**Background**

Machine shops and small press shops load and unload their machines by hand because they lack the floor space and the budget for a large handling cell. They need a six-axis industrial robot arm, delivered on its own platform with a wide parallel gripper, that can be anchored to an existing floor and put to work the same day. We plan to build 300 a year. The control cabinet is a separate project.

**Goals**

- Payload 6 kg at the tool flange, gripper included. The work weighs up to 2.5 kg and is 190 to 210 mm wide, often oily.
- Reach 1.4 m from the vertical axis to the wrist centre.
- Swing of at least 300° about the vertical axis. The three main axes reach at least 120°/s, the wrist axes 300°/s.
- Repeatability ±0.1 mm.
- After a motor or belt change, a fitter restores the axis zeros on site without measuring equipment.

**Constraints**

- Standing area at most 1.1 m by 1.1 m, on ordinary factory concrete with M12 anchors and no foundation.
- Mass at most 260 kg with platform and gripper.
- Tool interface ISO 9409-1-40-4-M6.
- Supply: 220 V three-phase and air at 5 bar.
- Indoors, 5 to 40 °C, with oil mist and fine chips.
- Safety to ISO 10218-1. A main axis that runs away at full speed must be stopped without the controller. Loss of power or air must drop neither arm nor work.
- Works cost at most 8,000 euros without cabinet.

The maker is a medium-sized machine builder with machining, sheet metal, welding, paint and assembly shops. Within reach are foundries of all kinds, forges, plastic and rubber moulders, extruders, gear cutters, heat treaters, platers, electronics assemblers and the usual drive and pneumatics dealers.

The designer's answer:

**1. What the stretched arm asks of the shoulder**

The hardest steady case is the arm held out level. With links of 665 mm and 640 mm, a 108 mm step at the elbow and the shoulder 120 mm ahead of the vertical axis, the reach is 120 + 665 + √(640² + 108²) = 1,434 mm. The 6 kg then hang about 1.5 m from the shoulder and ask 90 N m. With the arm's own weight I estimate 390 N m.

The hardest shock is a runaway into the shoulder's stop. I estimate 30 kN at a radius of 126 mm, about 4 kN m on whatever holds the robot down.

**2. A serial arm, hung on one side**

A parallel linkage would keep the elbow motor down at the shoulder. That motor weighs 3.4 kg and costs 3.4 × 9.81 × 0.665 = 22 N m, which the shoulder can just bear. The linkage would add a rod, a crank and their bearings, so it loses on cost.

A forked upper arm would need a second bearing at each joint, in line with the first. The reducers already have main bearings that carry a link, so one hub per joint is enough.

**3. Iron below the shoulder, aluminium above it**

The shoulder reducer is rated at 412 N m, which leaves 22 N m, or 3.4 kg at the elbow. Iron links would use that up at once. Upper arm, elbow housing, forearm and wrist body are therefore A356. Base and swivel, whose weight no motor has to lift, are ductile iron.

Between its cable mouths the upper arm is a closed tube, at its slimmest 92 × 77 mm with 9 mm walls, a little less under the milled flats. The shoulder's peak of 1,029 N m stresses it below 20 MPa, so stiffness and casting set the walls.

**4. Six drives and their margins**

| Axis | Motor speed at full axis speed | Steady load | Rated torque |
|---|---|---|---|
| J1, 140°/s | 2,830 of 3,000 rpm | no gravity | 430 N m |
| J2, 140°/s | 2,940 of 3,000 rpm | 390 N m (estimate) | 412 N m |
| J3, 170°/s | 3,570 of 5,000 rpm | 130 N m (estimate) | 215 N m |
| J4, 450°/s | 5,000 of 6,000 rpm | 15 N m | 26 N m |
| J5, 375°/s | 5,210 of 6,000 rpm | 15 N m | 21 N m |
| J6, 550°/s | 4,580 of 6,000 rpm | 3 N m, load 50 mm off axis | 7 N m |

For J4 and J5 the load is 6 × 9.81 × 0.235 = 13.8 N m, plus about 1 N m for the wrist's own weight. J1 to J3 have cycloidal reducers, which take shocks. J4 to J6 have light strain-wave units. J1 and J2 share one 1.5 kW motor type, and J4 and J5 one of 200 W, which helps price and spares. Every motor has a brake.

**5. Cables up the middle, so the J1 motor moves aside**

A motor on the vertical axis would force the cables round the outside of a joint that turns ±170°. J1 therefore has a hollow reducer with a 44 mm cable tube. Its motor stands 104 mm off the axis and drives through gears of 22 and 82 teeth, module 2. Over 0.79 m of free harness, 170° makes 215° a metre, against cable rated for 360°.

**6. Wrist motors behind the wrist**

A J6 motor in line with the flange is 100 mm long. Mounted ahead of the wrist's barrel, it would put the load at least 335 mm from J5, and 6 × 9.81 × 0.335 = 19.7 N m leaves 1.3 of 21 N m, less than the weight of the motor and its reducer asks. The J5 and J6 motors therefore lie across the forearm, 190 and 265 mm behind the wrist, and drive by 5 mm pitch belts. Mitre gears turn the J6 drive round the corner. The price is that J5 turns J6 by a fiftieth, which the controller must take out.

**7. Stops that must work without the controller**

At J1 a dog meets a 25 mm steel pin at 152 mm radius. Peak torque gives 1,225 / 0.152 = 8,060 N, and with a 39 mm lever 206 MPa in the pin. A full-speed hit of about 240 J bends the pin, which is then replaced.

J2 and J3 meet polyurethane buffers 1.5° past their limits. I estimate 240 J on a J2 buffer that takes 350 J, and 62 J on a J3 buffer that takes 80 J. A motor still driving at its peak adds 1,029 × 23 / 126 = 188 J and 612 × 14 / 110 = 78 J, too much for both.

Leaning forward, the stretched arm with its wrist straight would strike the floor at about 104°, so J2's forward limit is 91° and its stop 92.5°. A buffer pressed in by its full 23 mm adds 23 / 126 = 0.18 rad, or 10.5°. At 103° the wrist hangs 1,314 × sin 13° = 296 mm below the shoulder and the open fingers up to 240 mm lower, which takes 536 of the 560 mm down to the floor. With the wrist bent down the fingers reach up to 304 mm lower, and 296 + 304 = 600 mm is too much: they strike the floor before the buffer is fully pressed in. The price is about 30 mm of reach with the gripper down at the floor, and 2.6 kg of iron in a longer lug.

**8. A platform instead of a foundation**

Bolted straight to the floor on its 230 mm bolt square, the arm would pull 4,000 / 0.23 / 2 = 8.7 kN on each anchor. Feet at the corners of an 860 mm plate spread the anchors 778 mm apart at the closest and bring this to 2.6 kN, or 3.3 kN with the arm over a corner.

A bare 20 mm plate would take the machine to about 277 kg. A 12 mm plate with two box ribs brings it to an estimated 238 kg.

**9. A grip that outlasts the air**

The bought gripper opens the fingers from 168 to 238 mm and presses with 228 N. With an assumed friction of 0.17 on oily steel it holds 2 × 228 × 0.17 = 78 N. Gripper and fittings weigh 3.1 kg and leave 2.9 kg for the work, which asks 2.9 × 9.81 × 1.6 = 46 N at 0.6 g. Oil can bring the friction down to 0.1, and then 2 × 228 × 0.1 = 46 N leaves no margin. Latching valves stay set without power, and check valves trap the air.

**10. Zeros by gauge pin**

At zero a pin passes reamed holes in both links of a joint; J5 has notches for a blade. Two battery cells keep the encoders' turn counts, and either can be changed while the other holds.

**How 300 a year are made**

- Large housings and covers: sand cast, then milled. Dies would have to be paid off over only a few hundred of each a year, which is not costed yet. Sand asks for 1.5° draft on most faces, 3 mm of stock on milled faces and rounded inside corners.
- Platform: laser-cut plate and feet, sawn tube, welded.
- Flat covers, motor plates, fingers and gaskets: laser cut, with no dies to pay for.
- J1 gears: hobbed and case hardened. Shafts, flanges and pulleys: turned.
- Bought: motors, reducers, belts, mitre gears, bearings, seals, buffers, connectors, gripper and valves.

**Assembly and service**

1. Weld and paint the platform; press in its two locating pins.
2. Build the J1 reducer, centre wheel and cable tube into the swivel, set it on the base and bolt it from below.
3. Clamp the harness, close the base and bolt it to the platform.
4. Fit the J1 motor, then the J2 reducer, motor, buffers and upper arm.
5. Build the elbow on the bench and bolt it to the arm.
6. Build forearm and wrist on the bench, shimming the mitre gears; bolt on the forearm and join four in-line plugs under the hatch.
7. Fit the covers on their seals, fill with grease, set the zeros and fit the gripper.

The side covers open both wrist belts, and the motor plates have slots for tensioning.

**Check against the brief**

The model still has the bare fingers; the battery cells, and the shaped jaws, hard-wired switches and adjustable J1 stops called for below, are not yet in it.

- Payload 6 kg: to be tested. By estimate J2 holds 390 of 412 N m, the tightest torque margin in the arm, and links only 7% heavier than estimated would use it up. The links must be weighed before release, and the reducer's life worked out, as its 412 N m apply at 90°/s.
- Work 2.5 kg, 190 to 210 mm: met in weight and width, with 2.9 kg and 168 to 238 mm; missed in the hold on oily work, where a friction of 0.1 leaves no margin. Bare fingers limit a full load to 0.6 g. Before release they must get jaws that hold the work by shape, and that shape is still to be had from the buyer; with work of 2.5 kg these may add 2.9 − 2.5 = 0.4 kg.
- Reach 1.4 m: met, 1,434 mm.
- Swing 300°: met, 340°. Speeds: met, 140°/s at the slowest main axis against 120, and 375°/s at the slowest wrist axis against 300.
- Repeatability ±0.1 mm: to be tested. Play in the J1 gears alone is 0.2 / 82 / 32.54 × 1,434 = 0.11 mm at the wrist. The play of reducers and belts must be added before release, and these gears set closer.
- Zeros on site: met by the gauge pins and blade.
- Standing area: met, 996 × 860 mm over the feet, with 14 mm holes for M12; an anchor approved for 3.3 kN in such concrete must still be named.
- Mass 260 kg: not shown, as 238 kg is an estimate with under a tenth to spare; the first machine must be weighed.
- Tool flange, 220 V and 5 bar: met, with four M6 on a 40 mm circle, 220 V motors and a 5 bar gripper.
- 5 to 40 °C, oil mist and chips: gaskets and seals are fitted; to be tested.
- Stops without the controller: missed for J2 leaning forward with the forearm bent down, where the arm strikes its own platform or the floor before it reaches the stop at 92.5°; a work zone in the controller has to keep it off. J3 misses too: with J2 at 91° the elbow is 548 mm up, and the forearm 640 mm long. Only the stretched arm with its wrist straight stops clear of the floor, if its drive is cut. Before release, for poses in which the forearm hangs lower or the wrist is bent down, hard-wired switches must cut the drives and set the brakes. Their angles and the braking path are to be worked out and tested, and some more reach near the floor is lost. Switches must also cut the drives ahead of the J2 and J3 buffers. All stops are to be tested, and the J1 pin is spent after one full-speed hit.
- ISO 10218-1: missed until the stops are mended and J1 can take adjustable ones; the rest is to be tested.
- Loss of power or air: brakes and check valves are fitted. The J2 brake's torque must still be specified, at over 390 / 126 = 3.1 N m; leakage over time, and the grip under the jolt of braking, are to be tested.
- Cost 8,000 euros: not costed yet, to be done before release. Sand castings, shared motor types and the one-sided arm serve it.

design.py (build123d, millimetres) builds the pieces and their assembly, and ends with product, the parts list, where each made piece names the folder of its shop programs. Its other words: bodies: what moves as one, the first standing still; joins: how the copies of a body hold; joints: a tree, each at 0 in the pose drawn; couples: gears, screws, belts and cables; cables: drawn only; order: each copy with the way it comes from, and how far; show: about six seconds of the product at work; stands: false if it is held, hung or bolted down; mounted: what a wall, door or bench holds; yearly: how many are made in a year; spec: the ratings, loads, sizes and flows of such a product; drives: what moves each axis; tools: tool points with their payload; unit: two parts of one bought reducer or screw. Part 1 of 5:

FILE: design.py
"""Six-axis floor robot, 6 kg and 1.4 m, on its platform, with a wide parallel gripper."""

import functools
import math
from dataclasses import dataclass

from build123d import *
from build123d.topology import topo_explore_connected_faces


# ---------------------------------------------------------------- skeleton and pose
DECK = 125  # top of the platform
SHOULDER_OUT, SHOULDER_UP = 120, 435  # J2 from J1 and from the foot
ARM_L = 665  # J2 to J3
ELBOW_UP = 108  # J3 to the J4 line
FOREARM_L = 640  # J3 to the wrist centre, along the J4 line
FLANGE_L = 100  # wrist centre to the tool flange
Q1, Q2, Q3, Q6 = 8, 11, 41.5, 6  # swivel to its left, upper arm forward, forearm down from square, flange turned
Q5 = 90 - Q2 - Q3  # the flange looks straight down
J2_FORWARD, J2_BACK, J3_DOWN, J3_UP = 91, 65, 75, 105  # the controller's limits; past the first, the stretched arm still stops clear of the floor if its wrist is straight
OVERRUN = 1.5  # from a limit to its buffer

# ---------------------------------------------------------------- shop sizes
DRAFT, STOCK, BLEND = 1.5, 3, 6  # of the sand castings
SLOPE = math.tan(math.radians(DRAFT))
PLAY = 0.04  # comes off every pilot and shaft
NIP = 0.02  # comes off the seat of the support bearing's outer ring, N7
EDGE = 0.5  # lead-in chamfers
BREAK = 0.4  # comes off the cut edges that a hand meets
DIAMOND_LAND = 0.2  # of a diamond pin's diameter: with PLAY off its head, it enters a hole that lies 0.1 nearer or further
DIAMOND_TIGHT = 0.02  # its shank in the reamed hole, H7/r6
PITCH = {3: 0.5, 4: 0.7, 5: 0.8, 6: 1, 8: 1.25, 10: 1.5, 16: 2, 32: 1.5}
CLEAR = {3: 3.4, 4: 4.5, 5: 5.5, 6: 6.6, 8: 9, 10: 11, 16: 18}
WELL = {3: 6.5, 4: 8, 5: 10, 6: 11, 8: 15, 10: 20, 16: 32}  # counterbores and spot faces
HEAD = {3: 5.5, 4: 7, 5: 8.5, 6: 10, 8: 13, 10: 16, 16: 24}  # ISO 4762
KEY = {3: 2.5, 4: 3, 5: 4, 6: 5, 8: 6, 10: 8, 16: 14}
KEY_L, KEY_SUNK = 8, 0.6  # the wrist's parallel keys; the part of a key's height that lies in the shaft
CORD, GROOVE_W, GROOVE_H = 2, 2.7, 1.55  # O-rings and their grooves
WASHERS = {8: (8.4, 16, 1.6), 10: (10.5, 20, 2)}  # ISO 7089
GASKET_T, GASKET = 1, 0.8  # flat gaskets as cut, and as squeezed under their covers
GREASE_M, GREASE_PITCH, GREASE_L, GREASE_WAY = 8, 1, 8, 6  # taper plugs DIN 906, and the drillings behind them
ZERO_PINS = {"J1": 8, "J2": 6, "J3": 6, "J4": 4, "J5": 4, "J6": 4}  # a gauge pin, at J5 a blade, passes both links of a joint when it stands at zero

# ---------------------------------------------------------------- platform
PLATE, PLATE_T, PLATE_CORNER, PLATE_AHEAD = 860, 12, 4, 25
LEG, LEG_WALL = 70, 4
LEG_AT = (PLATE - LEG) / 2 - 6
PAD_L, PAD_W, PAD_T, PAD_OUT = 150, 82, 8, 34
LEG_H = DECK - PLATE_T - PAD_T
RIB_W, RIB_H, RIB_WALL, RIB_L, RIB_AT = 40, 60, 3, 800, 165

# ---------------------------------------------------------------- base
FOOT, FOOT_T, FOOT_BOLTS = 284, 15, 230
FOOT_DOWELS, FOOT_DOWEL_IN = 150, 14  # apart, and from the front edge
PEDESTAL_FOOT, PEDESTAL_TOP, BASE_H, BASE_WALL = 258, 224, 185, 10
BASE_DECK = 155  # underside of the deck that carries J1
BASE_MOUTH, LID_D, LID_T, LID_SUNK, LID_LEDGE = 196, 224, 3, 8, 20
BOX_W, BOX_BACK, BOX_H, BOX_FLOOR = 176, 188, 140, 12  # connector box
SIDE_BOX_OUT, SIDE_BOX_W, SIDE_BOX_H = 162, 116, 122
PANEL_W, PANEL_H, PANEL_T, PANEL_UP, PLUG_AT = 122, 114, 4, 72, 25
SUPPLY_D = 16  # both cables from the cabinet
EARTH_AT, LUG_T, LOCK_WASHER = 40, 1, (4.3, 8, 1)  # the earth screw inside the connector plate
DOOR_W, DOOR_H, DOOR_T, DOOR_X, DOOR_Y, DOOR_UP = 70, 100, 2, 90, 147, 80
BOARD_W, BOARD_H, BOARD_R, BOARD_T, BOARD_OFF = 46, 76, 4, 1.6, 8
CELL_X, CELL_PEG, CELL_PEG_D = 9, (6, 23.25), 2.64  # two AA holders
POST_D, POST_H, POST_Y = 28, 36, 152
POST_X, POST_SEAT, STOP_SEAT = 56, 163, 186  # the two zeroing posts, and the boss of the J1 stop between them
POST_SPIGOT, POST_SUNK, POST_TIGHT = 16, 14, 0.04
STOP_BOSS, STOP_SLEEVE_D = (50, 48), 30
STOP_D, STOP_SUNK, STOP_WELL, STOP_FREE = 25, 40, 36, 12  # the pin bears the peak torque; the 240 J of full speed bend it 17 degrees at 790 N m, clear of its well, and it is then renewed
STOP_GRUB_DOWN = 20
DRAIN_AT, DRAIN_TURN, DRAIN_UP, DRAIN_RING = 54, 135, 165, 8  # the J1 grease leaves through the carrier and the deck
CLAMP_Y, CLAMP, CLAMP_BORE, CLAMP_SCREWS, CLAMP_PLATE = 130, (86, 30, 33), 48, 66, 3  # a half of the harness clamp, DIN 3015 size 6
CLAMP_SUNK = 8.5  # of its screws in the foot
SQUEEZE = 0.5  # the ways in a rubber insert are so much smaller than their cables
EARTH_BOSS, EARTH_BOSS_AT = (22, 32, 27), (0, 164, 111)  # hangs under the stop's boss, and takes the base's earth screw
BOND_AT, BOND_SEAT, BOND_L = (-130, -82), 13, 66  # the earth strap from the foot to the platform

# ---------------------------------------------------------------- J1: hollow cycloidal reducer of RV-50C size
J1_FOOT, J1_SEAM, J1_SEAT = 176, 188, 232  # carrier's face, case's lower and upper face
J1_CARRIER, J1_CASE, J1_PILOT, J1_HOLLOW = 160, 222, 182, 57
J1_RATIO = 32.54
MODULE, WHEEL_Z, PINION_Z, GEAR_W, BACKLASH = 2, 82, 22, 20, 0.1
WHEEL_UP, WHEEL_PILOT = 262, 66
J1_CENTRES = MODULE * (WHEEL_Z + PINION_Z) / 2
J1_MOTOR_TURN, J1_MOTOR_UP = 115, 318
WHEEL_BEARING, WHEEL_BEARING_UP = (65, 85, 10), 290  # 6813
TUBE_D, TUBE_BORE, TUBE_FLANGE, TUBE_TOP = 50, 44, 80, 312
TUBE_SEAL = (TUBE_D, 65, 8)
WAYS_PCD, GROMMET_D, GROMMET_L, GROMMET_SEAT = 26, 54, 12, 326  # the grommet turns with the swivel and closes the tube
RISERS = {"J1 power": (10, 225), "J1 encoder": (6.5, 165), "J2 power": (10, 0), "J2 encoder": (6.5, 55), "power trunk": (12, 295), "signal trunk": (10, 110)}  # diameter, and angle in the tube

# ---------------------------------------------------------------- swivel
DRUM_D, DRUM_TOP, DRUM_WALL = 254, 312, 11
BOSS_D, BOSS_FACE = 186, 85  # shoulder boss; sideways sizes count to the robot's right
J2_SEAT, J2_MOTOR_SEAT, MOUNT_W = 50, -72, 128
HOLDER_AT, HOLDER_TURN, HOLDER_UP, HOLDER_BALL = (-70, -152), -40, 38, 70
HOLDER_SEAT, CONDUIT_D = 306, 28.5  # slit conduit of size 23
J2_ZERO_FACE = 47  # of the zeroing lug on the shoulder boss
J2_BUFFER_Z, J2_LUG_TOP = 68, 86  # the J2 buffers stand clear of the web and the rib, on lugs
LINE_D, LINE_UP = 10, 10  # the tool line, and its height over a saddle's foot
SADDLE_T, SADDLE_SCREW = 4, 12  # a saddle's foot, and how far its screw stands beside the line

# ---------------------------------------------------------------- upper arm: x along it, half width, inner face, outer face, corner radius
ARM_ROWS = [(0, 86, 84, 135, 10), (45, 77, 84, 156, 12), (85, 69, 85, 176, 13), (115, 64, 98, 184, 14), (150, 61, 100, 185, 14), (300, 53, 100, 180, 14),
            (420, 47, 98, 175, 14), (505, 46, 95, 172, 14), (560, 51, 88, 153, 13), (600, 60, 77, 139, 12), (ARM_L, 70, 76, 126, 10)]
ARM_TIPS = 118, 113  # outer face at the two round ends
ARM_ROOM = [(68, 56, 106, 154, 12), (100, 56, 112, 170, 8), (150, 52, 117, 175, 7), (205, 49, 109, 174, 7), (300, 44, 109, 171, 7), (420, 38, 107, 166, 7), (505, 37, 104, 163, 7),
            (560, 42, 97, 143, 7), (600, 46, 92, 128, 10)]  # its floor is thicker under the J2 stop block
HUB_FACES, HUB_T, HUB_WELLS = (88, 80), 22, (110, 90)  # at J2 and at J3
ARM_WAYS, ARM_WAY_D, ARM_LIPS = (155, 143), (36, 30), (94, 138)  # where the harness enters and leaves: height, bore, and distance from the joint
BLOCK_X, BLOCK_L, BLOCK_W, BLOCK_END = 126, 40, 44, 51  # J2 stop block
J3_BLOCK_AT, J3_BLOCK_L, J3_BLOCK_FACES, J3_BLOCK_END = 110, 32, (150, 200), 61  # J3 stop block: radius, radial length, angles of its faces, end
J3_ZERO_Z = 70
J3_LUG_TOP = 85  # of the lugs that carry the J3 buffers
J3_WEB_TOP, J3_WEB_R = 72, 84  # the rear lug slopes down to this radius, and runs under the arm into the J3 boss
J3_PAD_AT, J3_PAD_R, J3_PAD_T, J3_PAD_TAPER = (105, 55), 75, 9, 4  # thickens the wall behind the front lug, and runs out 1 in 4
# At full speed the links, the load, the rotor and their fall over the stroke bring 240 J to a buffer of J2, and 62 J to one of J3.
J2_BUFFER, J3_BUFFER, BUFFER_STUD = (40, 50, 8), (25, 30, 6), 16  # diameter, height and thread; they take 350 J in 23 mm and 80 J in 14 mm
PLUG_D, PLUG_WAY, PLUG_FLANGE, PLUG_T = 26, 28, 50, 6  # its O-ring passes the hub untouched

# ---------------------------------------------------------------- elbow
ELBOW_R, ELBOW_HALF, ELBOW_WALL, ELBOW_EDGE = 80, 58, 6, 14
ELBOW_BACK, ELBOW_BROW, ELBOW_TOP, ELBOW_CHIN = -48, 114, 205, 138
J3_BOSS_D, J3_BOSS_FACE, J3_SEAT, J3_MOTOR_SEAT = 146, 77, 44, -20
J4_BOSS_D, J4_SEAT = 112, 146
BARS, BAR_W, BAR_L, BAR_TOP = (0, 60), 18, 104, 215
CAP_R, CAP_LOBE, CAP_LOBE_R, CAP_SEAT, CAP_END, CAP_WALL = 77, (84, 44), 30, -61, -190, 6
LIP_IN, LIP_T, LIP_H = 4, 7, 14  # the cap's spigot
LIP_RING, LIP_SCREWS, LIP_LEAD = 3, 9, 1  # its O-ring and screws from the rim, and the cap's lead-in
TEST_PORT_AT, TEST_SEAT, TEST_PAD = (60, 50), (12, 1.5), (18, 2)  # in the cap's end; diameter and depth of its spot face
CROWN_HALF, CROWN_H = 40, 1.5  # raised band along the top
HOOD_LOW, HOOD_L, HOOD_WALL = 68, 40, 5  # rear cover
HOOD_SLOPES = 6, 14, 17  # how far its top, its lower end and each side lean in
INLET_AT, INLET_M, HARNESS_D = (72, 76), 32, 22  # split gland where the harness enters the elbow
J4_MOTOR_SEAT, MOTOR_PLATE_T = 55, 4
J4_FLANGE_D, J4_FLANGE_X, J4_SPIGOT = 124, 191, 50
J4_ZERO_AT = 57.5  # the gauge pin passes over the reducer into a lug
SLEEVE_D, SLEEVE_BORE, SLEEVE_END = 27, 22, 58

# ---------------------------------------------------------------- forearm: x along it, half height, left and right face, corner radius
FOREARM_ROWS = [(200, 41, -41, 41, 36), (268, 41, -41, 41, 36), (288, 46, -45, 45, 30), (306, 58, -57, 57, 17), (326, 62, -66, 66, 8), (505, 61, -66, 66, 8),
                (FOREARM_L, 58, -66, 66, 8)]
FOREARM_ROOM = [(212, 33, -33, 33, 29), (268, 34, -34, 34, 29), (295, 39, -36, 36, 22), (320, 53, -36, 36, 10), (497, 54, -36, 36, 8)]
NECK_FLANGE_T, FORK_ROOT, FORK_HALF, SIDE = 12, 505, 46, 62
NECK_RIB, NECK_RIB_W, NECK_RIB_TOP = (206, 300), 14, 46  # along the top of the neck
BAY, BAY_HALF, BAY_FLOOR, WINDOW_HALF, BELT_FLOOR = (332, 496), 47, 44, 34, 54
HATCH_X, HATCH_L, HATCH_W, HATCH_T, HATCH_SEAT = 407, 148, 90, 3, 65
COVER_BACK, COVER_H, COVER_BEVEL, COVER_WALL = 320, 21, 11, 4
FORK_BORE, FORK_FLANGE, FORK_FLANGE_T = 62, 80, 6
BELLY, BELLY_SADDLES = 64, (362, 488)  # pads under the forearm
WRIST_CLAMP_X, WRIST_CLAMP_SEAT, WRIST_CLAMP_SUNK = 343, 51, 4.5  # the clamp hangs under the roof at the back of the hatch, and its screws go in from above
WRIST_CLAMP, WRIST_CLAMP_SCREWS, WRIST_BLOCK = (10, 52, 16), 44, (36, 11)  # its cradle, and the room in that for the rubber block
WRIST_WAYS = {"J5 power": (5.5, -13.5), "J6 encoder": (5, -4.5), "J5 encoder": (5, 4.5), "J6 power": (5.5, 13.5)}  # diameter, and z in the clamp
LEAD_PLUG, LEAD_PLUG_X, LEAD_SEAT = (24, 8, 12), 368, 8  # a mated pair, in line, under the hatch

# ---------------------------------------------------------------- belts, HTD 5M, 9 wide
BELT_PITCH, BELT_W, BELT_BACK, BELT_LINE = 5, 9, 1.7, 0.57
TOOTH_H, TOOTH_R, TOOTH_FLARE, TOOTH_TIP = 2.16, 1.56, 7, 0.5  # groove for 5M of JB/T 7512.2: depth, bottom radius, angle of each flank, tip radius
MOTOR_TEETH, J4_TEETH, J5_TEETH, J6_TEETH = 24, 32, 40, 24
J4_CENTRES, J5_CENTRES, J6_CENTRES = 54.6, 189.6, 265  # for belts of 250, 540 and 650
BELT_OFF = 21  # from a motor's flange to its belt
BELT_FLANGE = 3  # over the tips of a driven pulley; it guides the belt's far edge, and the motor pulley's flange the near one
WAVE_RATIO, J4_SHAFT = 50, 36

# ---------------------------------------------------------------- wrist
BARREL_D, BARREL_HALF, NOSE_D, NOSE_END = 104, 43, 75, 64
WRIST_WEB, J5_OUTPUT, J6_PILOT = (-26, -18), 50, 56
J5_RING, J6_OUTPUT, J6_FACE = 42, 44, 16
SUPPORT_BEARING, SHAFT_BEARING = (45, 58, 7), (10, 22, 6)  # 6809 and 6900
MITRE_M, MITRE_Z, MITRE_FACE, MITRE_BACK, MITRE_BORE, MITRE_HUB = 1.25, 20, 6, 23, 8, 20
SHIM, THRUST_RING, SHAFT_SEAL = (8, 14, 0.5), (10, 13, 1), (13, 19, 3)  # the shims are chosen from 0.1 to 1 for a backlash of 0.05 to 0.15
SHAFT_END_PLAY = 0.1  # the cartridge's shoulders are so much closer than the spacer is long
END_WASHER = 4.3, 16, 2  # of the driven pulleys
J5_ZERO_X = -24  # notches in the wrist and the left cheek
POINTER_SEAT, POINTER_X, POINTER = 40, 63, (52, 18, 16)  # guides the J6 gauge pin
POINTER_DOWELS, POINTER_DOWEL_BACK = 10, 13  # apart, and behind its middle
J6_ZERO_X = 84
TOOL_D, TOOL_PILOT, TOOL_RECESS, TOOL_PCD, TOOL_DOWEL = 62, 50, 25, 40, 6  # ISO 9409-1-40-4-M6

# ---------------------------------------------------------------- gripper: x along the stroke, y to the front, z down from the flange
ADAPTER_L, ADAPTER_W, ADAPTER_T = 138, 76, 12
GRIPPER_W, GRIPPER_H, STROKE = 72, 64, 35
JAW_T, JAW_W, JAW_Z = 15, 68, (20, 108)
JAW_X = ADAPTER_L / 2 + STROKE
RODS, ROD_D, PISTON_D = [(15, 35), (-15, 61)], 14, 22
JAW_PINION = Pos(0, 0, RODS[0][1] - 4), 15.8, 8  # couples the two racks
FINGER_L, FINGER_H, FINGER_T, FINGER_WINDOW = 154, 57, 8, (116, 34)
TIP_L, TIP_H, TIP_T = 80, 55, 3
VALVE, VALVE_X, VALVE_Z = (78, 20, 32), 89, 30
VALVE_Y = (GRIPPER_W + VALVE[1]) / 2
AIR_D, AIR_BORE, AIR_WAY, AIR_SEAT = 6, 4, 2.5, 10  # the tubes, the drillings behind their fittings, and how deep a tube sits in its fitting
CHECK_L, TEE_ARM, OUTLET_X, ELBOW_FITTING = 22, 20, -9, (10, 17, 45)  # the fitting under a valve: its height, its reach, and how far it is swung to the front
LINE_BRACKET, LINE_BRACKET_END, LINE_X = (110, 14, 5), -150, -140  # holds the tool line beside the left valve

ABOVE, BELOW = (Align.CENTER, Align.CENTER, Align.MIN), (Align.CENTER, Align.CENTER, Align.MAX)
WAYS = {"+X": (1, 0, 0), "-X": (-1, 0, 0), "+Y": (0, 1, 0), "-Y": (0, -1, 0), "+Z": (0, 0, 1), "-Z": (0, 0, -1)}
CENTRE = ((0, 0),)


def on(way, x=0, y=0, z=0):
    """A face at that point which looks that way."""
    return Plane((x, y, z), (0, 1, 0) if "X" in way else (1, 0, 0), WAYS[way]).location


def polar(r, angle):
    return r * math.cos(math.radians(angle)), r * math.sin(math.radians(angle))


def ring(pcd, count, start=0):
    return [polar(pcd / 2, start + 360 * k / count) for k in range(count)]


def corners(width, height):
    return [(u * width / 2, v * height / 2) for u, v in ((1, 1), (-1, 1), (-1, -1), (1, -1))]


@dataclass(frozen=True)
class Holes:
    """Like holes under one face. kind: drill, tap, ream or bore; well: height of a counterbore above the face; lead: chamfer of the mouth; fine: a fine pitch."""
    face: Location
    spots: tuple
    d: float
    depth: float
    kind: str = "drill"
    blind: bool = False
    well: float = 0
    well_d: float = 0
    lead: float = 0
    fine: float = 0

    @property
    def pitch(self):
        return self.fine or PITCH[self.d]

    @property
    def drilled(self):
        """Diameter and depth of the drill that goes ahead of a tap."""
        return self.d - self.pitch, self.depth + 3 * self.pitch * self.blind


def bore(face, d, depth, lead=EDGE):
    return Holes(face, CENTRE, d, depth, "bore", True, lead=lead)


def grease_port(face, depth, spots=CENTRE, blind=False):
    return Holes(face, spots, GREASE_M, depth, "tap", blind, fine=GREASE_PITCH)


def zero_hole(axis, face, depth, blind=False):
    return Holes(face, CENTRE, ZERO_PINS[axis], depth, "ream", blind)


@dataclass(frozen=True)
class Pocket:
    """A milled face: all that stands within height above the floor goes, inside a rectangle with round corners."""
    floor: Location
    length: float
    width: float
    height: float = 2 * STOCK
    r: float = 10.5


@dataclass(frozen=True)
class Screws:
    """Like screws on one seat, which is given in the product's frame; grip is the thickness that they pass."""
    body: str
    seat: Location
    spots: tuple
    m: int
    length: float
    grip: float
    well: float = 0
    standard: str = "ISO4762"

    def clear(self, place):
        """Their clearance holes in the piece that stands at place."""
        return Holes(place.inverse() * self.seat, self.spots, CLEAR[self.m], self.grip, well=self.well, well_d=WELL[self.m])

    def tapped(self, place, through=0):
        """Their threads in the piece that stands at place: blind, or through a wall that thick."""
        depth = through or math.ceil(self.length - self.grip + 1.5 * PITCH[self.m])
        return Holes(place.inverse() * self.seat * Pos(0, 0, -self.grip), self.spots, self.m, depth, "tap", not through)


@dataclass(frozen=True)
class Dowels:
    """Like dowel pins across one joint face, which is given in the product's frame; they are pressed sunk deep into the piece under it.
    diamond: a pilot or a round dowel at the face's origin centres the joint, and their heads are relieved toward it, so that they only clock."""
    body: str
    piece: str
    face: Location
    spots: tuple
    d: int
    length: int
    sunk: int
    diamond: bool = True

    def seats(self, place, through=0):
        """Their holes in that piece, which stands at place: blind, or through a wall that thick."""
        return Holes(place.inverse() * self.face, self.spots, self.d, through or self.sunk + 1, "ream", not through)

    def mates(self, place, through=0):
        """Their holes in the piece that they clock."""
        return Holes(place.inverse() * self.face * on("-Z"), [(u, -v) for u, v in self.spots], self.d, through or self.length - self.sunk + 2, "ream", not through)


@dataclass(frozen=True)
class Stop:
    """A buffer on a cast lug, in a joint's frame: it stands back from the radius at that angle, and looks round to the left (side 1) or to the right."""
    angle: float
    side: int
    r: float
    z: float
    back: float
    m: int

    @property
    def seat(self):
        return Rot(0, 0, self.angle) * Pos(self.r, -self.side * self.back, self.z) * Rot(self.side * (DRAFT - 90), 0, 0)

    def corner(self, out, z):
        """x and y of the lug's face, that far outside the buffer's axis and at that height."""
        return tuple(Vector(self.r + out, self.side * ((self.z - z) * SLOPE - self.back)).rotate(Axis.Z, self.angle))[:2]

    def thread(self, joint=Pos()):
        return Holes(joint * self.seat, CENTRE, self.m, BUFFER_STUD + 2, "tap", True)


@dataclass(frozen=True)
class Turned:
    """A round piece along z from start: its steps outside and inside, each a diameter and the z where it ends."""
    start: float
    outside: tuple
    inside: tuple = ()
    edge: float = EDGE

    @property
    def end(self):
        return self.outside[-1][1]

    def side(self, inner=False):
        """Radius and z along one side, with every edge that stands out chamfered."""
        steps, out = (self.inside, -1) if inner else (self.outside, 1)
        points, z = [], self.start
        for k, (d, end) in enumerate(steps):
            cuts = [min(self.edge, out * (d - steps[j][0]) / 4) if 0 <= j < len(steps) else self.edge for j in (k - 1, k + 1)]
            first, last = (max(c, 0) * (d > 0) for c in cuts)
            points += [(d / 2 - out * first, z)] * (first > 0) + [(d / 2, z + first), (d / 2, end - last)] + [(d / 2 - out * last, end)] * (last > 0)
            z = end
        return points or [(0, self.start), (0, self.end)]


@dataclass(frozen=True)
class Neck:
    """The groove of an O-ring round a pilot: the bore that the ring seals, and the z of its middle."""
    bore: float
    z: float

    @property
    def floor(self):
        return self.bore - 2 * GROOVE_H

    @property
    def ring(self):
        return self.bore - 2 * CORD


@dataclass(frozen=True)
class Servo:
    """Catalogue sizes of an AC servo motor; lengths run back from the flange to the ends of flange, stator, brake and encoder."""
    name: str
    frame: int
    pilot: int
    pcd: int
    m: int
    shaft: int
    reach: int
    key: int
    lengths: tuple
    plug: tuple
    grams: tuple  # stator, rotor, brake, encoder

    @property
    def keyway(self):
        """From the axis to the floor of the hub's keyway, DIN 6885."""
        return self.shaft / 2 + {3: 1.4, 5: 2.3, 6: 2.8}[self.key]

    @property
    def sockets(self):
        """z of the power plug and of the encoder plug."""
        return -self.lengths[0] - self.plug[0], -(self.lengths[2] + self.lengths[3]) / 2


@dataclass(frozen=True)
class Cycloid:
    """Catalogue sizes of a cycloidal reducer; z = 0 is the seat of its case, and the output looks up."""
    name: str
    case: int
    pilot: int
    flange: int
    front: int
    output: int
    height: int
    motor: Servo
    motor_off: int
    grams: tuple  # case, output, input gear


SERVO_130 = Servo("AC servo motor 130 frame 220 V 1.5 kW 4.8 Nm 3000 rpm with 24 V brake, absolute encoder and plugs", 130, 110, 145, 8, 22, 57, 6, (14, 100, 128, 166), (28, 30), (5200, 2100, 1500, 400))
SERVO_80 = Servo("AC servo motor 80 frame 220 V 750 W 2.4 Nm, 5000 rpm at most, with 24 V brake, absolute encoder and plugs", 80, 70, 90, 5, 19, 35, 6, (8, 85, 122, 148), (14, 12), (1900, 750, 600, 150))
SERVO_60 = Servo("AC servo motor 60 frame 220 V 200 W 0.64 Nm, 6000 rpm at most, with 24 V brake, absolute encoder and plugs", 60, 50, 70, 4, 14, 30, 5, (6, 48, 78, 100), (12, 11), (620, 260, 340, 80))
SERVO_40 = Servo("AC servo motor 40 frame 220 V 100 W 0.32 Nm, 6000 rpm at most, with 24 V brake, absolute encoder and plugs", 40, 30, 46, 3, 8, 25, 3, (5, 52, 80, 100), (12, 11), (320, 110, 170, 50))
FRAME_GROOVES, FRAME_GROOVE_R, CAP_FLUTES, CAP_FLUTE_R = (38, 46), 1.5, 20, 4  # along the frame and the encoder's cap of the big motors
RV_42 = Cycloid("cycloidal reducer RV-42N 126:1 with input gear", 159, 126, 20, 134, 118, 42, SERVO_130, J2_SEAT - J2_MOTOR_SEAT, (2700, 3100, 550))
RV_25 = Cycloid("cycloidal reducer RV-25N 126:1 with input gear", 133, 104, 18, 112, 94, 40, SERVO_80, J3_SEAT - J3_MOTOR_SEAT, (1750, 2050, 280))
RV_BACK, RV_RATIO = 22, 126  # length of the pilot; turns of the input to one of the output
RV_GEAR_END, RV_GEAR_D = 21, 20  # the input gear, which a draw bolt holds on the motor's shaft

# ---------------------------------------------------------------- where the links stand; from the shoulder on, x runs along the link and z to the robot's right
BASE = Pos(0, 0, DECK)
SWIVEL = BASE * Rot(0, 0, Q1 - 90)
J2_AXIS = on("-Y", SHOULDER_OUT, 0, SHOULDER_UP)
SHOULDER = SWIVEL * J2_AXIS
ARM = SHOULDER * Rot(0, 0, 90 - Q2)
ELBOW = ARM * Pos(ARM_L, 0, 0) * Rot(0, 0, -90 - Q3)
FOREARM = ELBOW * Pos(0, ELBOW_UP, 0)
FORK = FOREARM * Pos(FOREARM_L, 0, 0)
WRIST = FORK * Rot(0, 0, -Q5)
TOOL = WRIST * on("+X", FLANGE_L) * Rot(0, 0, Q6 - 90)

# ---------------------------------------------------------------- where the pieces stand
PLATFORM = Pos(0, -PLATE_AHEAD, 0)
DECK_PLATE = PLATFORM * Pos(0, 0, DECK - PLATE_T)
FOOT_DOWEL = BASE * Pos(FOOT_DOWELS / 2, FOOT_DOWEL_IN - FOOT / 2)
LID = BASE * Pos(0, 0, LID_SUNK - GASKET - LID_T)
PANEL = BASE * on("+Y", 0, BOX_BACK + GASKET, PANEL_UP)
DOOR = BASE * on("+X", DOOR_X + GASKET, DOOR_Y, DOOR_UP)
STANDOFFS = DOOR * Pos(0, 0, DOOR_T) * Rot(0, 180, 0)
BOARD = STANDOFFS * Pos(0, 0, BOARD_OFF)
BOARD_HOLES = corners(BOARD_W - 8, BOARD_H - 8)
CONNECTORS = [PANEL * Pos(x, 0, PANEL_T) for x in (PLUG_AT, -PLUG_AT)]
EARTH = PANEL * on("-Z", 0, EARTH_AT)
UNDER = Pos(0, 0, -GASKET)  # from a cover to the face that its gasket lies on
POSTS = [Pos(x, POST_Y, POST_SEAT) for x in (POST_X, -POST_X)]
STOP = Pos(0, POST_Y, STOP_SEAT - STOP_FREE)
BASE_CLAMP = BASE * Pos(0, CLAMP_Y, LID_LEDGE + CLAMP[2])
BASE_EARTH = BASE * on("+Y", *EARTH_BOSS_AT) * Rot(0, 0, 90)
BONDS = [BASE * Pos(*BOND_AT, BOND_SEAT) * Rot(0, 0, 90), BASE * Pos(BOND_AT[0] - BOND_L, BOND_AT[1]) * Rot(0, 0, -90)]
J1_MOTOR_AXIS = Rot(0, 0, J1_MOTOR_TURN) * Pos(J1_CENTRES, 0, 0)
J1_MOTOR = SWIVEL * J1_MOTOR_AXIS * on("-Z", z=J1_MOTOR_UP) * Rot(0, 0, -90)
J1_ROTOR = J1_MOTOR * Rot(0, 0, 90 + 180 / PINION_Z)
WHEEL = SWIVEL * Pos(0, 0, WHEEL_UP) * Rot(0, 0, J1_MOTOR_TURN)
HOLDER = SWIVEL * Pos(*HOLDER_AT, HOLDER_SEAT)
BALL = Pos(0, 0, HOLDER_UP) * Rot(0, 0, HOLDER_TURN)
J2_UNIT = SHOULDER * Pos(0, 0, J2_SEAT)
J2_MOTOR = SHOULDER * Pos(0, 0, J2_MOTOR_SEAT) * Rot(0, 0, -90)
J2_OUTPUT = ARM * Pos(0, 0, J2_SEAT)
J3_UNIT = ELBOW * Pos(0, 0, J3_SEAT)
J3_MOTOR = ELBOW * Pos(0, 0, J3_MOTOR_SEAT) * Rot(0, 0, 25)
J3_OUTPUT = ARM * Pos(ARM_L, 0, J3_SEAT)
HUBS = [Pos(0, 0, J2_SEAT + RV_42.height + HUB_T), Pos(ARM_L, 0, J3_SEAT + RV_25.height + HUB_T)]  # floors of the wells in the upper arm
J2_STOPS = [Stop(90 - side * (limit + OVERRUN), side, BLOCK_X, J2_BUFFER_Z, BLOCK_W / 2 + J2_BUFFER[1], J2_BUFFER[2]) for side, limit in ((1, J2_FORWARD), (-1, J2_BACK))]
J3_STOPS = [Stop(face + 90 - side * (limit + OVERRUN), side, J3_BLOCK_AT, J3_LUG_TOP - J3_BUFFER[0] / 2, *J3_BUFFER[1:]) for face, side, limit in zip(J3_BLOCK_FACES, (1, -1), (J3_UP, J3_DOWN))]
J2_INPUT, J3_INPUT = J2_MOTOR * Pos(0, 0, RV_42.motor_off), J3_MOTOR * Pos(0, 0, RV_25.motor_off)
CAP = ELBOW * Pos(0, 0, CAP_SEAT)
HOOD_H = ELBOW_TOP - HOOD_LOW
HOOD = ELBOW * on("-X", ELBOW_BACK - GASKET, HOOD_LOW + HOOD_H / 2)
J4_UNIT = FOREARM * on("+X", J4_SEAT)
J4_MOTOR = FOREARM * on("+X", J4_MOTOR_SEAT, J4_CENTRES) * Rot(0, 0, 180)
J4_PULLEY = FOREARM * on("+X", J4_MOTOR_SEAT + BELT_OFF - 2)
J4_FLANGE = FOREARM * on("+X", J4_FLANGE_X)
SIDES = [FOREARM, FOREARM * Rot(180, 0, 0)]  # right and left
COVERS = [side * Pos(0, 0, SIDE + GASKET) for side in SIDES]
HATCH = FOREARM * on("+Y", HATCH_X, HATCH_SEAT + GASKET)
FOREARM_CLAMP = FOREARM * on("+X", WRIST_CLAMP_X - WRIST_CLAMP[0] / 2, WRIST_CLAMP_SEAT) * Rot(0, 0, 90)  # its y looks down
WRIST_WAYS_Y = WRIST_CLAMP_SEAT - WRIST_BLOCK[1] / 2
CARTRIDGE, J5_UNIT = (side * Pos(FOREARM_L, 0, 0) for side in SIDES)
J5_PLATE = J5_UNIT * Pos(-J5_CENTRES, 0, BAY_FLOOR)
J6_PLATE = CARTRIDGE * Pos(-J6_CENTRES, 0, BAY_FLOOR)
J5_MOTOR, J6_MOTOR = J5_PLATE * Rot(0, 0, 180), J6_PLATE  # their plugs look into the gap between them
HUB_OUT = BELT_FLOOR + FORK_FLANGE_T  # where the driven pulleys seat
J6_UNIT = WRIST * on("+X", NOSE_END)
MITRES = [CARTRIDGE, WRIST * on("+X") * Rot(0, 0, 90 - Q5 + 180 / MITRE_Z)]
J6_INPUT = MITRES[1] * Pos(0, 0, NOSE_END)
INDEX = WRIST * on("+Y", POINTER_X, POINTER_SEAT)
POINTER_DOWEL = INDEX * Pos(-POINTER_DOWEL_BACK, POINTER_DOWELS / 2)
JAWS = [TOOL, TOOL * Rot(0, 0, 180)]
FINGERS = [TOOL * on("+X", x, 0, JAW_Z[1] + FINGER_H / 2) for x in (JAW_X + JAW_T, -JAW_X - JAW_T - FINGER_T)]
TIPS = [TOOL * on("+Y", side * (JAW_X + JAW_T + FINGER_T - TIP_L / 2), FINGER_L / 2, JAW_Z[1] + FINGER_H / 2) * Rot(0, 0, 90 - 90 * side) for side in (1, -1)]
VALVES = [TOOL * Pos(side * VALVE_X, VALVE_Y, VALVE_Z) * Rot(0, 0, 90 - 90 * side) for side in (1, -1)]
TEE = TOOL * Pos(0, VALVE_Y, VALVE_Z)
OUTLETS = [TOOL * Pos(side * (VALVE_X + OUTLET_X), VALVE_Y, VALVE_Z + VALVE[2] / 2) * Rot(0, 0, 90 + side * (90 - ELBOW_FITTING[2])) for side in (1, -1)]
BRACKET = TOOL * on("+Y", 0, ADAPTER_W / 2, ADAPTER_T / 2)
ARM_SADDLES = [Pos(200, 0, 182), Pos(450, 0, 172)]  # flats for the tool line's saddles
SADDLES = [ARM * flat for flat in ARM_SADDLES] + [FOREARM * on("-Y", x, -BELLY) for x in BELLY_SADDLES] + [BRACKET * on("-Z", LINE_X) * Rot(0, 0, -90)]
ARM_EARTH = Pos(490, 0, 170) * Rot(0, 0, -90)
CAP_SPOTS = [Rot(0, 0, angle) * on("+X", CAP_R - 0.2, 0, -LIP_SCREWS) for angle in (110, 185, 260)]

# ---------------------------------------------------------------- screws: body, seat, spots, thread, length, grip, counterbore
# Cap screws are of class 12.9. Screws and set screws go in with medium threadlocker, which also seals them, and the grease plugs with thread sealant.
# The earth screws go in dry, on toothed washers, and their lugs lie on bare metal.
BUTTON, SUNK = "ISO7380", "ISO10642"
COVER_SPOTS = [(x, side * y) for x, y in ((352, 54), (438, 53), (526, 52), (612, 51)) for side in (1, -1)] + [(FOREARM_L + u, v) for u, v in (polar(51, 25), polar(51, -25))]
SCREWS = {
    "Foot bolt": Screws("ground", BASE * Pos(0, 0, FOOT_T - 2), corners(FOOT_BOLTS, FOOT_BOLTS), 16, 40, FOOT_T - 2, 6),
    "Closing plate screw": Screws("ground", LID * on("-Z"), ring(211, 6), 4, 10, LID_T + GASKET, standard=BUTTON),
    "Connector plate screw": Screws("ground", PANEL * Pos(0, 0, PANEL_T), corners(109, 101), 4, 10, PANEL_T + GASKET),
    "Connector screw": Screws("ground", PANEL * Pos(0, 0, PANEL_T + 4), [(x + u, v) for x in (PLUG_AT, -PLUG_AT) for u, v in corners(32, 83)], 4, 8, 4),
    "Earth screw": Screws("ground", EARTH * Pos(0, 0, LUG_T + LOCK_WASHER[2]), CENTRE, 4, 6, LUG_T + LOCK_WASHER[2]),
    "Door screw": Screws("ground", DOOR * Pos(0, 0, DOOR_T), corners(40, 91), 4, 10, DOOR_T + GASKET, standard=BUTTON),
    "Board screw": Screws("ground", BOARD * Pos(0, 0, BOARD_T), BOARD_HOLES, 3, 8, BOARD_T, standard=BUTTON),
    "Harness clamp screw": Screws("ground", BASE * on("-Z", 0, CLAMP_Y, CLAMP_SUNK), [(CLAMP_SCREWS / 2, 0), (-CLAMP_SCREWS / 2, 0)], 6, 80, LID_LEDGE - CLAMP_SUNK, CLAMP_SUNK),
    **{name: Screws("ground", place * Pos(0, 0, LUG_T + LOCK_WASHER[2]), CENTRE, 4, 10, LUG_T + LOCK_WASHER[2])
       for name, place in zip(("Base earth screw", "Foot earth screw", "Platform earth screw"), (BASE_EARTH, *BONDS))},
    "J1 carrier screw": Screws("ground", BASE * on("-Z", z=BASE_DECK), ring(130, 8, 22.5), 10, 40, J1_FOOT - BASE_DECK, 6),
    "Cable tube screw": Screws("ground", BASE * on("-Z", z=J1_FOOT - 5), ring(69, 4), 4, 12, 5),
    "J1 case screw": Screws("swivel", SWIVEL * on("-Z", z=J1_SEAT - 24), ring(204, 8, 90 - J1_MOTOR_TURN + 22.5), 8, 40, 24, 20),
    "Centre wheel screw": Screws("J1 sun", WHEEL * Pos(0, 0, GEAR_W), ring(84, 6), 6, 30, GEAR_W),
    "Pinion screw": Screws("J1 rotor", J1_ROTOR * Pos(0, 0, SERVO_130.reach + 4), CENTRE, 6, 16, 4),
    "J1 motor screw": Screws("swivel", J1_MOTOR * on("-Z", z=-14), ring(SERVO_130.pcd, 4, 45), 8, 25, 14),
    "Holder screw": Screws("swivel", HOLDER * Pos(0, 0, 6), [(0, 43), (0, -43)], 6, 14, 6),
    "J2 case screw": Screws("swivel", J2_UNIT * Pos(0, 0, RV_42.flange), ring(147, 16), 6, 35, RV_42.flange),
    "J2 motor screw": Screws("swivel", J2_MOTOR * on("-Z", z=-14), ring(SERVO_130.pcd, 4, 45), 8, 25, 14),
    "J2 draw bolt": Screws("J2 rotor", J2_INPUT * Pos(0, 0, RV_GEAR_END), CENTRE, 6, 100, RV_GEAR_END + RV_42.motor_off - SERVO_130.reach),
    "J2 output screw": Screws("upper arm", ARM * HUBS[0] * Pos(0, 0, WASHERS[10][2]), ring(84, 9, 20), 10, 40, HUB_T + WASHERS[10][2]),
    "J2 plug screw": Screws("upper arm", ARM * HUBS[0] * Pos(0, 0, PLUG_T), ring(39, 4, 45), 5, 16, PLUG_T),
    "Arm earth screw": Screws("upper arm", ARM * ARM_EARTH * Pos(0, 0, LUG_T + LOCK_WASHER[2]), CENTRE, 4, 8, LUG_T + LOCK_WASHER[2]),
    "J3 output screw": Screws("upper arm", ARM * HUBS[1] * Pos(0, 0, WASHERS[8][2]), ring(68, 9), 8, 35, HUB_T + WASHERS[8][2]),
    "J3 plug screw": Screws("upper arm", ARM * HUBS[1] * Pos(0, 0, PLUG_T), ring(39, 4, 45), 5, 16, PLUG_T),
    "J3 case screw": Screws("elbow", J3_UNIT * Pos(0, 0, RV_25.flange), ring(123, 16), 5, 30, RV_25.flange),
    "J3 motor screw": Screws("elbow", J3_MOTOR * on("-Z", z=-8), ring(SERVO_80.pcd, 4, 45), 5, 20, 8),
    "J3 draw bolt": Screws("J3 rotor", J3_INPUT * Pos(0, 0, RV_GEAR_END), CENTRE, 6, 60, RV_GEAR_END + RV_25.motor_off - SERVO_80.reach),
    "Rear cover screw": Screws("elbow", HOOD * Pos(0, 0, 8), corners(HOOD_H - 34, 88), 4, 16, 8 + GASKET),
    "J4 case screw": Screws("elbow", J4_UNIT * Pos(0, 0, 26), ring(98, 12, 15), 4, 35, 26, 5),
    "J4 motor screw": Screws("elbow", J4_MOTOR * on("-Z", z=-6), ring(SERVO_60.pcd, 4, 45), 4, 10, 6),
    "J4 plate screw": Screws("elbow", FOREARM * on("-X", J4_MOTOR_SEAT, 8), corners(20, 68), 5, 12, MOTOR_PLATE_T),
    "J4 output screw": Screws("forearm", J4_FLANGE * Pos(0, 0, -5.5), ring(68, 8), 5, 12, 4.5, 6),
    "Sleeve screw": Screws("forearm", J4_FLANGE * Pos(0, 0, 8), ring(39, 3), 3, 8, 3),
    "Forearm screw": Screws("forearm", J4_FLANGE * Pos(0, 0, NECK_FLANGE_T), ring(108, 10, 18), 5, 20, NECK_FLANGE_T),
    "Hatch screw": Screws("forearm", HATCH * Pos(0, 0, HATCH_T), [(u, v) for u in (-64, 0, 64) for v in (36, -36)], 4, 10, HATCH_T + GASKET, standard=BUTTON),
    "Wrist clamp screw": Screws("forearm", FOREARM * on("+Y", WRIST_CLAMP_X, HATCH_SEAT - WRIST_CLAMP_SUNK), [(0, WRIST_CLAMP_SCREWS / 2), (0, -WRIST_CLAMP_SCREWS / 2)], 4, 20,
                                HATCH_SEAT - WRIST_CLAMP_SUNK - WRIST_CLAMP_SEAT, WRIST_CLAMP_SUNK),
    "Right cover screw": Screws("forearm", COVERS[0] * Pos(0, 0, 5), COVER_SPOTS, 4, 12, 5 + GASKET, COVER_H),
    "Left cover screw": Screws("forearm", COVERS[1] * Pos(0, 0, 5), COVER_SPOTS, 4, 12, 5 + GASKET, COVER_H),
    "J5 case screw": Screws("forearm", J5_UNIT * Pos(0, 0, HUB_OUT), ring(71, 8, 22.5), 4, 12, FORK_FLANGE_T, standard=BUTTON),  # low heads, clear of the belt
    "Cartridge screw": Screws("forearm", CARTRIDGE * Pos(0, 0, HUB_OUT), ring(71, 8, 22.5), 4, 12, FORK_FLANGE_T, standard=BUTTON),  # low heads, clear of the belt
    "J5 motor screw": Screws("forearm", J5_MOTOR * on("-Z", z=-6), ring(SERVO_60.pcd, 4, 45), 4, 10, 6),
    "J6 motor screw": Screws("forearm", J6_MOTOR * on("-Z", z=-5), ring(SERVO_40.pcd, 4, 45), 3, 8, 5),
    "J5 plate screw": Screws("forearm", J5_PLATE * Pos(0, 0, MOTOR_PLATE_T), corners(42, 80), 4, 12, MOTOR_PLATE_T),
    "J6 plate screw": Screws("forearm", J6_PLATE * Pos(0, 0, MOTOR_PLATE_T), corners(42, 80), 4, 12, MOTOR_PLATE_T),
    "J5 pulley screw": Screws("J5 input", J5_UNIT * Pos(0, 0, HUB_OUT + 11 + END_WASHER[2]), CENTRE, 4, 10, END_WASHER[2] + 0.5),
    "J6 pulley screw": Screws("J6 shaft", CARTRIDGE * Pos(0, 0, HUB_OUT + 11 + END_WASHER[2]), CENTRE, 4, 10, END_WASHER[2] + 0.5),
    "J5 output screw": Screws("wrist", WRIST * Pos(0, 0, WRIST_WEB[1]), ring(36, 6, 30), 4, 16, WRIST_WEB[1] - WRIST_WEB[0]),
    "J6 case screw": Screws("wrist", J6_UNIT * Pos(0, 0, 8), ring(65, 8, 22.5), 3, 16, 8),
    "Pointer screw": Screws("wrist", INDEX * Pos(0, 0, 11), [(-19, 0), (-7, 0)], 3, 16, 11, POINTER[2] - 11),
    "Tool flange screw": Screws("flange", TOOL * Pos(0, 0, -11), ring(17, 6), 4, 16, 9),
    "Adapter screw": Screws("flange", TOOL * Pos(0, 0, 5.5), ring(TOOL_PCD, 4, 45), 6, 16, 5.5, 6.5),
    "Gripper screw": Screws("flange", TOOL * Pos(0, 0, ADAPTER_T + 60), corners(70, 60), 6, 70, 60, 4),
    **{name: Screws("flange", TOOL * on("+Y", side * (VALVE_X - 30), GRIPPER_W / 2 + VALVE[1] - 1, VALVE_Z), corners(9, 20), 3, 25, VALVE[1] - 1, 1)
       for name, side in (("Right valve screw", 1), ("Left valve screw", -1))},
    "Line bracket screw": Screws("flange", BRACKET * Pos(0, 0, LINE_BRACKET[2]), [(-62, 0), (-47, 0)], 4, 12, LINE_BRACKET[2], standard=BUTTON),
    "Right finger screw": Screws("right jaw", JAWS[0] * on("+X", JAW_X + JAW_T + FINGER_T, 0, JAW_Z[1] - 9), [(24, 0), (-24, 0)], 6, 20, FINGER_T),
    "Left finger screw": Screws("left jaw", JAWS[1] * on("+X", JAW_X + JAW_T + FINGER_T, 0, JAW_Z[1] - 9), [(24, 0), (-24, 0)], 6, 20, FINGER_T),
    "Right tip screw": Screws("right jaw", TIPS[0] * Pos((TIP_L - FINGER_T) / 2, 0, TIP_T), [(0, 18), (0, -18)], 3, 8, TIP_T, standard=BUTTON),
    "Left tip screw": Screws("left jaw", TIPS[1] * Pos((TIP_L - FINGER_T) / 2, 0, TIP_T), [(0, 18), (0, -18)], 3, 8, TIP_T, standard=BUTTON),
}

# ---------------------------------------------------------------- dowels that clock each link: body, piece, face, spots, diameter, length, depth
DOWELS = {
    "Foot dowel": Dowels("ground", "Platform plate", FOOT_DOWEL, CENTRE, 8, 24, PLATE_T, diamond=False),
    "Foot diamond dowel": Dowels("ground", "Platform plate", FOOT_DOWEL, [(-FOOT_DOWELS, 0)], 8, 20, PLATE_T),  # shorter, so that the foot finds the round one first
    "J1 dowel": Dowels("ground", "Base", BASE * Pos(0, 0, J1_FOOT), [polar(65, 45)], 8, 20, 12),
    "J2 dowel": Dowels("upper arm", "J2 output", J2_OUTPUT * Pos(0, 0, RV_42.height), [polar(42, 0)], 8, 20, 12),
    "J3 dowel": Dowels("upper arm", "J3 output", J3_OUTPUT * Pos(0, 0, RV_25.height), [polar(34, 180)], 6, 16, 9),
    "J4 dowel": Dowels("forearm", "J4 flange", J4_FLANGE * on("-Z", z=-10), [polar(34, -22.5)], 6, 16, 9),
    "Forearm dowel": Dowels("forearm", "J4 flange", J4_FLANGE, [polar(54, 180)], 6, 16, 9),
    "J5 dowel": Dowels("wrist", "Wrist body", WRIST * on("-Z", z=WRIST_WEB[0]), [polar(18, 0)], 4, 10, 6),
    "J6 dowel": Dowels("flange", "Tool flange", TOOL * on("-Z", z=NOSE_END + J6_FACE - FLANGE_L), ring(34, 2), 4, 10, 6),
    "Tool dowel": Dowels("flange", "Tool flange", TOOL, [(0, TOOL_PCD / 2)], TOOL_DOWEL, 16, 7),
    "Pointer dowel": Dowels("wrist", "Wrist body", POINTER_DOWEL, CENTRE, 3, 8, 5, diamond=False),
    "Pointer diamond dowel": Dowels("wrist", "Wrist body", POINTER_DOWEL, [(0, -POINTER_DOWELS)], 3, 8, 5),
}


# ================================================================ features
def machine(*features):
    """Cuts holes, pockets and grooves into the piece that is being built."""
    for f in features:
        if isinstance(f, Pocket):
            with BuildSketch(f.floor) as outline:
                RectangleRounded(f.length, f.width, f.r)
            extrude(outline.sketch, f.height, mode=Mode.SUBTRACT)
            continue
        if isinstance(f, Neck):
            put(Pos(0, 0, f.z - GROOVE_W / 2), turned(Turned(0, [(f.bore + 1, GROOVE_W)], [(f.floor, GROOVE_W)], 0)), Mode.SUBTRACT)
            continue
        r = f.d / 2
        points = [(0, f.well), (f.well_d / 2, f.well), (f.well_d / 2, 0)] if f.well else [(0, 0)]
        points += [(r + f.lead, 0)] * (f.lead > 0) + [(r, -f.lead), (r, -f.depth)]
        if f.kind == "tap" and f.blind:
            core, deep = f.drilled
            points += [(core / 2, -f.depth), (core / 2, -deep), (0, -deep - 0.18 * core)]
        else:
            points += [(0, -f.depth)]
        with Locations([f.face * Pos(*spot) for spot in f.spots]):
            add(spun(points), mode=Mode.SUBTRACT)


def spun(points):
    """The solid that an outline of radii and heights sweeps about z."""
    return Solid.revolve(Face(Wire.make_polygon([(r, 0, z) for r, z in points])), 360, Axis.Z)


def turned(shape):
    return spun(shape.side() + shape.side(inner=True)[::-1])


def drafted(outline, height, edge=0, taper=DRAFT):
    """A flat outline drawn up along its normal with draft, its far edge rounded."""
    with BuildPart() as pad:
        extrude(outline, height, taper=taper)
        if edge:
            fillet(pad.faces().sort_by(Axis((0, 0, 0), outline.faces()[0].normal_at()))[-1].edges(), edge)
    return pad.part


def rounded(points, r):
    """A flat outline through points, which go round to the left, with round corners."""
    with BuildSketch() as outline:
        Polygon(*points, align=None)
        fillet(outline.vertices(), r)
    return outline.sketch


def tile(length, width, r):
    return rounded(corners(length, width), r)


def loop(r1, at, r2):
    """The outline of a band round a circle of r1 at the origin and one of r2 at that point."""
    aim, turn = math.degrees(math.atan2(at[1], at[0])), math.degrees(math.acos((r1 - r2) / math.hypot(*at)))
    near = [Vector(polar(r1, aim + a)) for a in (turn, 180, -turn)]
    far = [Vector(at) + Vector(polar(r2, aim + a)) for a in (-turn, 0, turn)]
    with BuildSketch() as outline:
        with BuildLine():
            ThreePointArc(*near)
            Line(near[2], far[0])
            ThreePointArc(*far)
            Line(far[2], near[0])
        make_face()
    return outline.sketch


def section(x, half, z0, z1, r):
    """A link's outline across x: its sides lean in from the parting at y = 0 by the draft."""
    lean = SLOPE * half
    r, edges = min(r, 0.9 * half, 0.47 * (z1 - z0 - 2 * lean)), []
    for side, z, other, up in ((1, z0, z1, 1), (-1, z1, z0, -1)):
        ends = []
        for face, way in ((z, up), (other, -up)):
            middle, corner = Vector(x, 0, face), Vector(x, side * half, face + way * lean)
            a, b = (middle - corner).normalized() * r, Vector(0, 0, way * r)
            ends.append([middle, corner + a, corner + 0.45 * a, corner + 0.45 * b, corner + b])
        p = ends[0] + ends[1][::-1]
        edges += [Edge.make_line(*p[:2]), Edge.make_bezier(*p[1:5]), Edge.make_line(*p[4:6]), Edge.make_bezier(*p[5:9]), Edge.make_line(*p[8:])]
    return Wire(edges)


def barrel(row, tip, way):
    """Rows that close a link round the joint at row, while its outer face sinks to tip."""
    x, radius, z0, z1, r = row
    turns = [polar(1, angle) for angle in (15, 30, 45, 58, 70, 79, 85)]
    return [(x + way * radius * s, radius * c, z0, z1 + (tip - z1) * s, r) for c, s in turns][::way]


def flowing(rows, step=16):
    """A smooth solid along x, lofted through sections at even steps on curves that pass the rows and never overshoot them."""
    steps = [math.hypot(b[0] - a[0], max(abs(v - u) for u, v in zip(a[1:4], b[1:4]))) for a, b in zip(rows, rows[1:])]
    rates = [[(v - u) / h for u, v in zip(a, b)] for a, b, h in zip(rows, rows[1:], steps)]
    slopes = [rates[0], *([2 * p * q / (p + q) if p * q > 0 else 0 for p, q in zip(a, b)] for a, b in zip(rates, rates[1:])), rates[-1]]
    wires, count = [], round(sum(steps) / step)
    for i in range(count):
        s, k = i * sum(steps) / (count - 1), 0
        while k < len(steps) - 1 and s > steps[k]:
            s, k = s - steps[k], k + 1
        t, h = s / steps[k], steps[k]
        wires.append(section(*((1 + 2 * t) * (1 - t) ** 2 * a + t * (1 - t) ** 2 * h * p + t * t * (3 - 2 * t) * b + t * t * (t - 1) * h * q
                               for a, b, p, q in zip(rows[k], rows[k + 1], slopes[k], slopes[k + 1]))))
    return Solid.make_loft(wires)


def gable(face, d):
    """Draft on a round face that stands across the parting: a low roof whose ridge runs along the face's x."""
    r = d / 2
    roof = Solid.extrude(Face(Wire.make_polygon([(-d, -r - 1, 0), (-d, r + 1, 0), (-d, 0, (r + 1) * SLOPE)])), (2 * d, 0, 0))
    put(face, roof & Solid.make_cylinder(r, d))


def blend(piece, r=BLEND):
    """Rounds the inside corners that the last feature has made."""
    def hollow(edge):
        normals = [Face(face).normal_at(edge @ 0.5) for face in topo_explore_connected_faces(edge, piece.part)]
        return len(normals) == 2 and normals[0].get_angle(normals[1]) > 12 and piece.part.is_inside(edge @ 0.5 + (normals[0] - normals[1]).normalized() * 0.2)

    fillet(piece.edges(Select.NEW).filter_by(hollow), r)


def put(place, shape, mode=Mode.ADD):
    """Adds a shape to the piece that is being built, or takes it away."""
    add(place * shape, mode=mode)


# ================================================================ platform
PLATE_HOLES = [(x, y + PLATE_AHEAD) for x, y in SCREWS["Foot bolt"].spots]
PLATE_DRILLED = DOWELS["Foot dowel"].seats(DECK_PLATE, PLATE_T), DOWELS["Foot diamond dowel"].seats(DECK_PLATE, PLATE_T), SCREWS["Platform earth screw"].tapped(DECK_PLATE, PLATE_T)
VENT_D, ANCHOR_D, ANCHOR_AT = 8, 14, 50


def plate_blank():
    with BuildPart() as plate:
        with BuildSketch():
            RectangleRounded(PLATE, PLATE, PLATE_CORNER)
            with Locations(PLATE_HOLES):
                Circle(CLEAR[16] / 2, mode=Mode.SUBTRACT)
        extrude(amount=PLATE_T)
    return plate.part


def make_platform_plate():
    with BuildPart() as plate:
        add(plate_blank())
        chamfer([edge for face in plate.faces().filter_by(Plane.XY) for edge in face.outer_wire().edges()], BREAK)
        machine(*PLATE_DRILLED)
    return plate.part


def box_tube(width, height, wall, length):
    with BuildPart() as tube:
        with BuildSketch():
            RectangleRounded(width, height, 2 * wall)
            RectangleRounded(width - 2 * wall, height - 2 * wall, wall, mode=Mode.SUBTRACT)
        extrude(amount=length)
    return tube.part


def make_platform_leg():
    return box_tube(LEG, LEG, LEG_WALL, LEG_H)


def make_platform_rib():
    with BuildPart() as rib:
        add(box_tube(RIB_W, RIB_H, RIB_WALL, RIB_L))
        chamfer(rib.faces().filter_by(Plane.XY).edges(), BREAK)
    return rib.part


def make_platform_foot():
    with BuildPart() as foot:
        with BuildSketch():
            RectangleRounded(PAD_L, PAD_W, 4)
            with Locations((ANCHOR_AT, 0)):
                Circle(ANCHOR_D / 2, mode=Mode.SUBTRACT)
            with Locations((-PAD_OUT, 0)):
                Circle(VENT_D / 2, mode=Mode.SUBTRACT)  # vents the welded leg
        extrude(amount=PAD_T)
    return foot.part


# ================================================================ base
@functools.cache
def base_body():
    with BuildPart() as body:
        low = Pos(0, 0, -STOCK)
        put(low, drafted(tile(FOOT, FOOT, 24), FOOT_T + STOCK, 3))
        add(spun([(0, 0), (PEDESTAL_FOOT / 2 + 6, 0), (PEDESTAL_FOOT / 2 + 5, FOOT_T), (PEDESTAL_FOOT / 2, FOOT_T + 3), (PEDESTAL_FOOT / 2 - 2, FOOT_T + 10),
                  (PEDESTAL_TOP / 2, BASE_H + STOCK), (0, BASE_H + STOCK)]))
        put(low * Pos(0, BOX_BACK + 6 - 70), drafted(tile(BOX_W + 6, 140, 8), BOX_H + STOCK, 5))
        blend(body)
        put(low * Pos(50 - SIDE_BOX_OUT, 0), drafted(tile(100, SIDE_BOX_W + 4, 8), SIDE_BOX_H + STOCK, 5))
        blend(body)
        put(low * Pos(DOOR_X - 6, DOOR_Y), drafted(tile(26, DOOR_W + 8, 4), DOOR_UP + DOOR_H / 2 + 2 + STOCK, 2))
        blend(body)
        for x, height, size in ((0, STOP_SEAT, STOP_BOSS), (POST_X, POST_SEAT, (40, 38)), (-POST_X, POST_SEAT, (40, 38))):
            put(Pos(x, POST_Y, BOX_H - 4), drafted(tile(*size, 6), height - BOX_H + 4 + STOCK))
            blend(body, 5)
    return body.part


@functools.cache
def base_room():
    """What the core leaves hollow, with its ways out at the bottom and the top."""
    with BuildPart() as room:
        low, high = PEDESTAL_FOOT / 2 - 2 - BASE_WALL, PEDESTAL_TOP / 2 + 3 - BASE_WALL
        add(spun([(0, -STOCK), (BASE_MOUTH / 2, -STOCK), (BASE_MOUTH / 2, LID_LEDGE), (low - 5, LID_LEDGE), (low, LID_LEDGE + 6), (high, BASE_DECK - 14), (high - 10, BASE_DECK - STOCK),
                  (TUBE_FLANGE / 2 + 3, BASE_DECK - STOCK), (TUBE_FLANGE / 2 + 3, BASE_H + STOCK), (0, BASE_H + STOCK)]))
        put(Pos(0, BOX_BACK - 12 - 60, BOX_FLOOR), drafted(tile(BOX_W - 18, 120, 6), BOX_H - BASE_WALL - BOX_FLOOR, 5, 1))
        put(Pos(50 + BASE_WALL - SIDE_BOX_OUT, 0, BOX_FLOOR), drafted(tile(100, SIDE_BOX_W - 16, 6), SIDE_BOX_H - BASE_WALL - BOX_FLOOR, 5))
        add(turned(Turned(0, [(LID_D + 4, LID_LEDGE)], [(BASE_MOUTH, LID_LEDGE)], 0)), mode=Mode.SUBTRACT)  # the closing plate's ledge runs on through both boxes
        put(Pos(0, CLAMP_Y - 6), drafted(tile(CLAMP[0] + 6, CLAMP[1] + 18, 4), LID_LEDGE, taper=0), Mode.SUBTRACT)  # pad of the harness clamp
        put(Pos(*EARTH_BOSS_AT[:2], BOX_H - BASE_WALL - EARTH_BOSS[2]), drafted(tile(*EARTH_BOSS[:2], 4), EARTH_BOSS[2] + 1, taper=0), Mode.SUBTRACT)
    return room.part


PANEL_FACE, DOOR_FACE = BASE.inverse() * PANEL * UNDER, BASE.inverse() * DOOR * UNDER
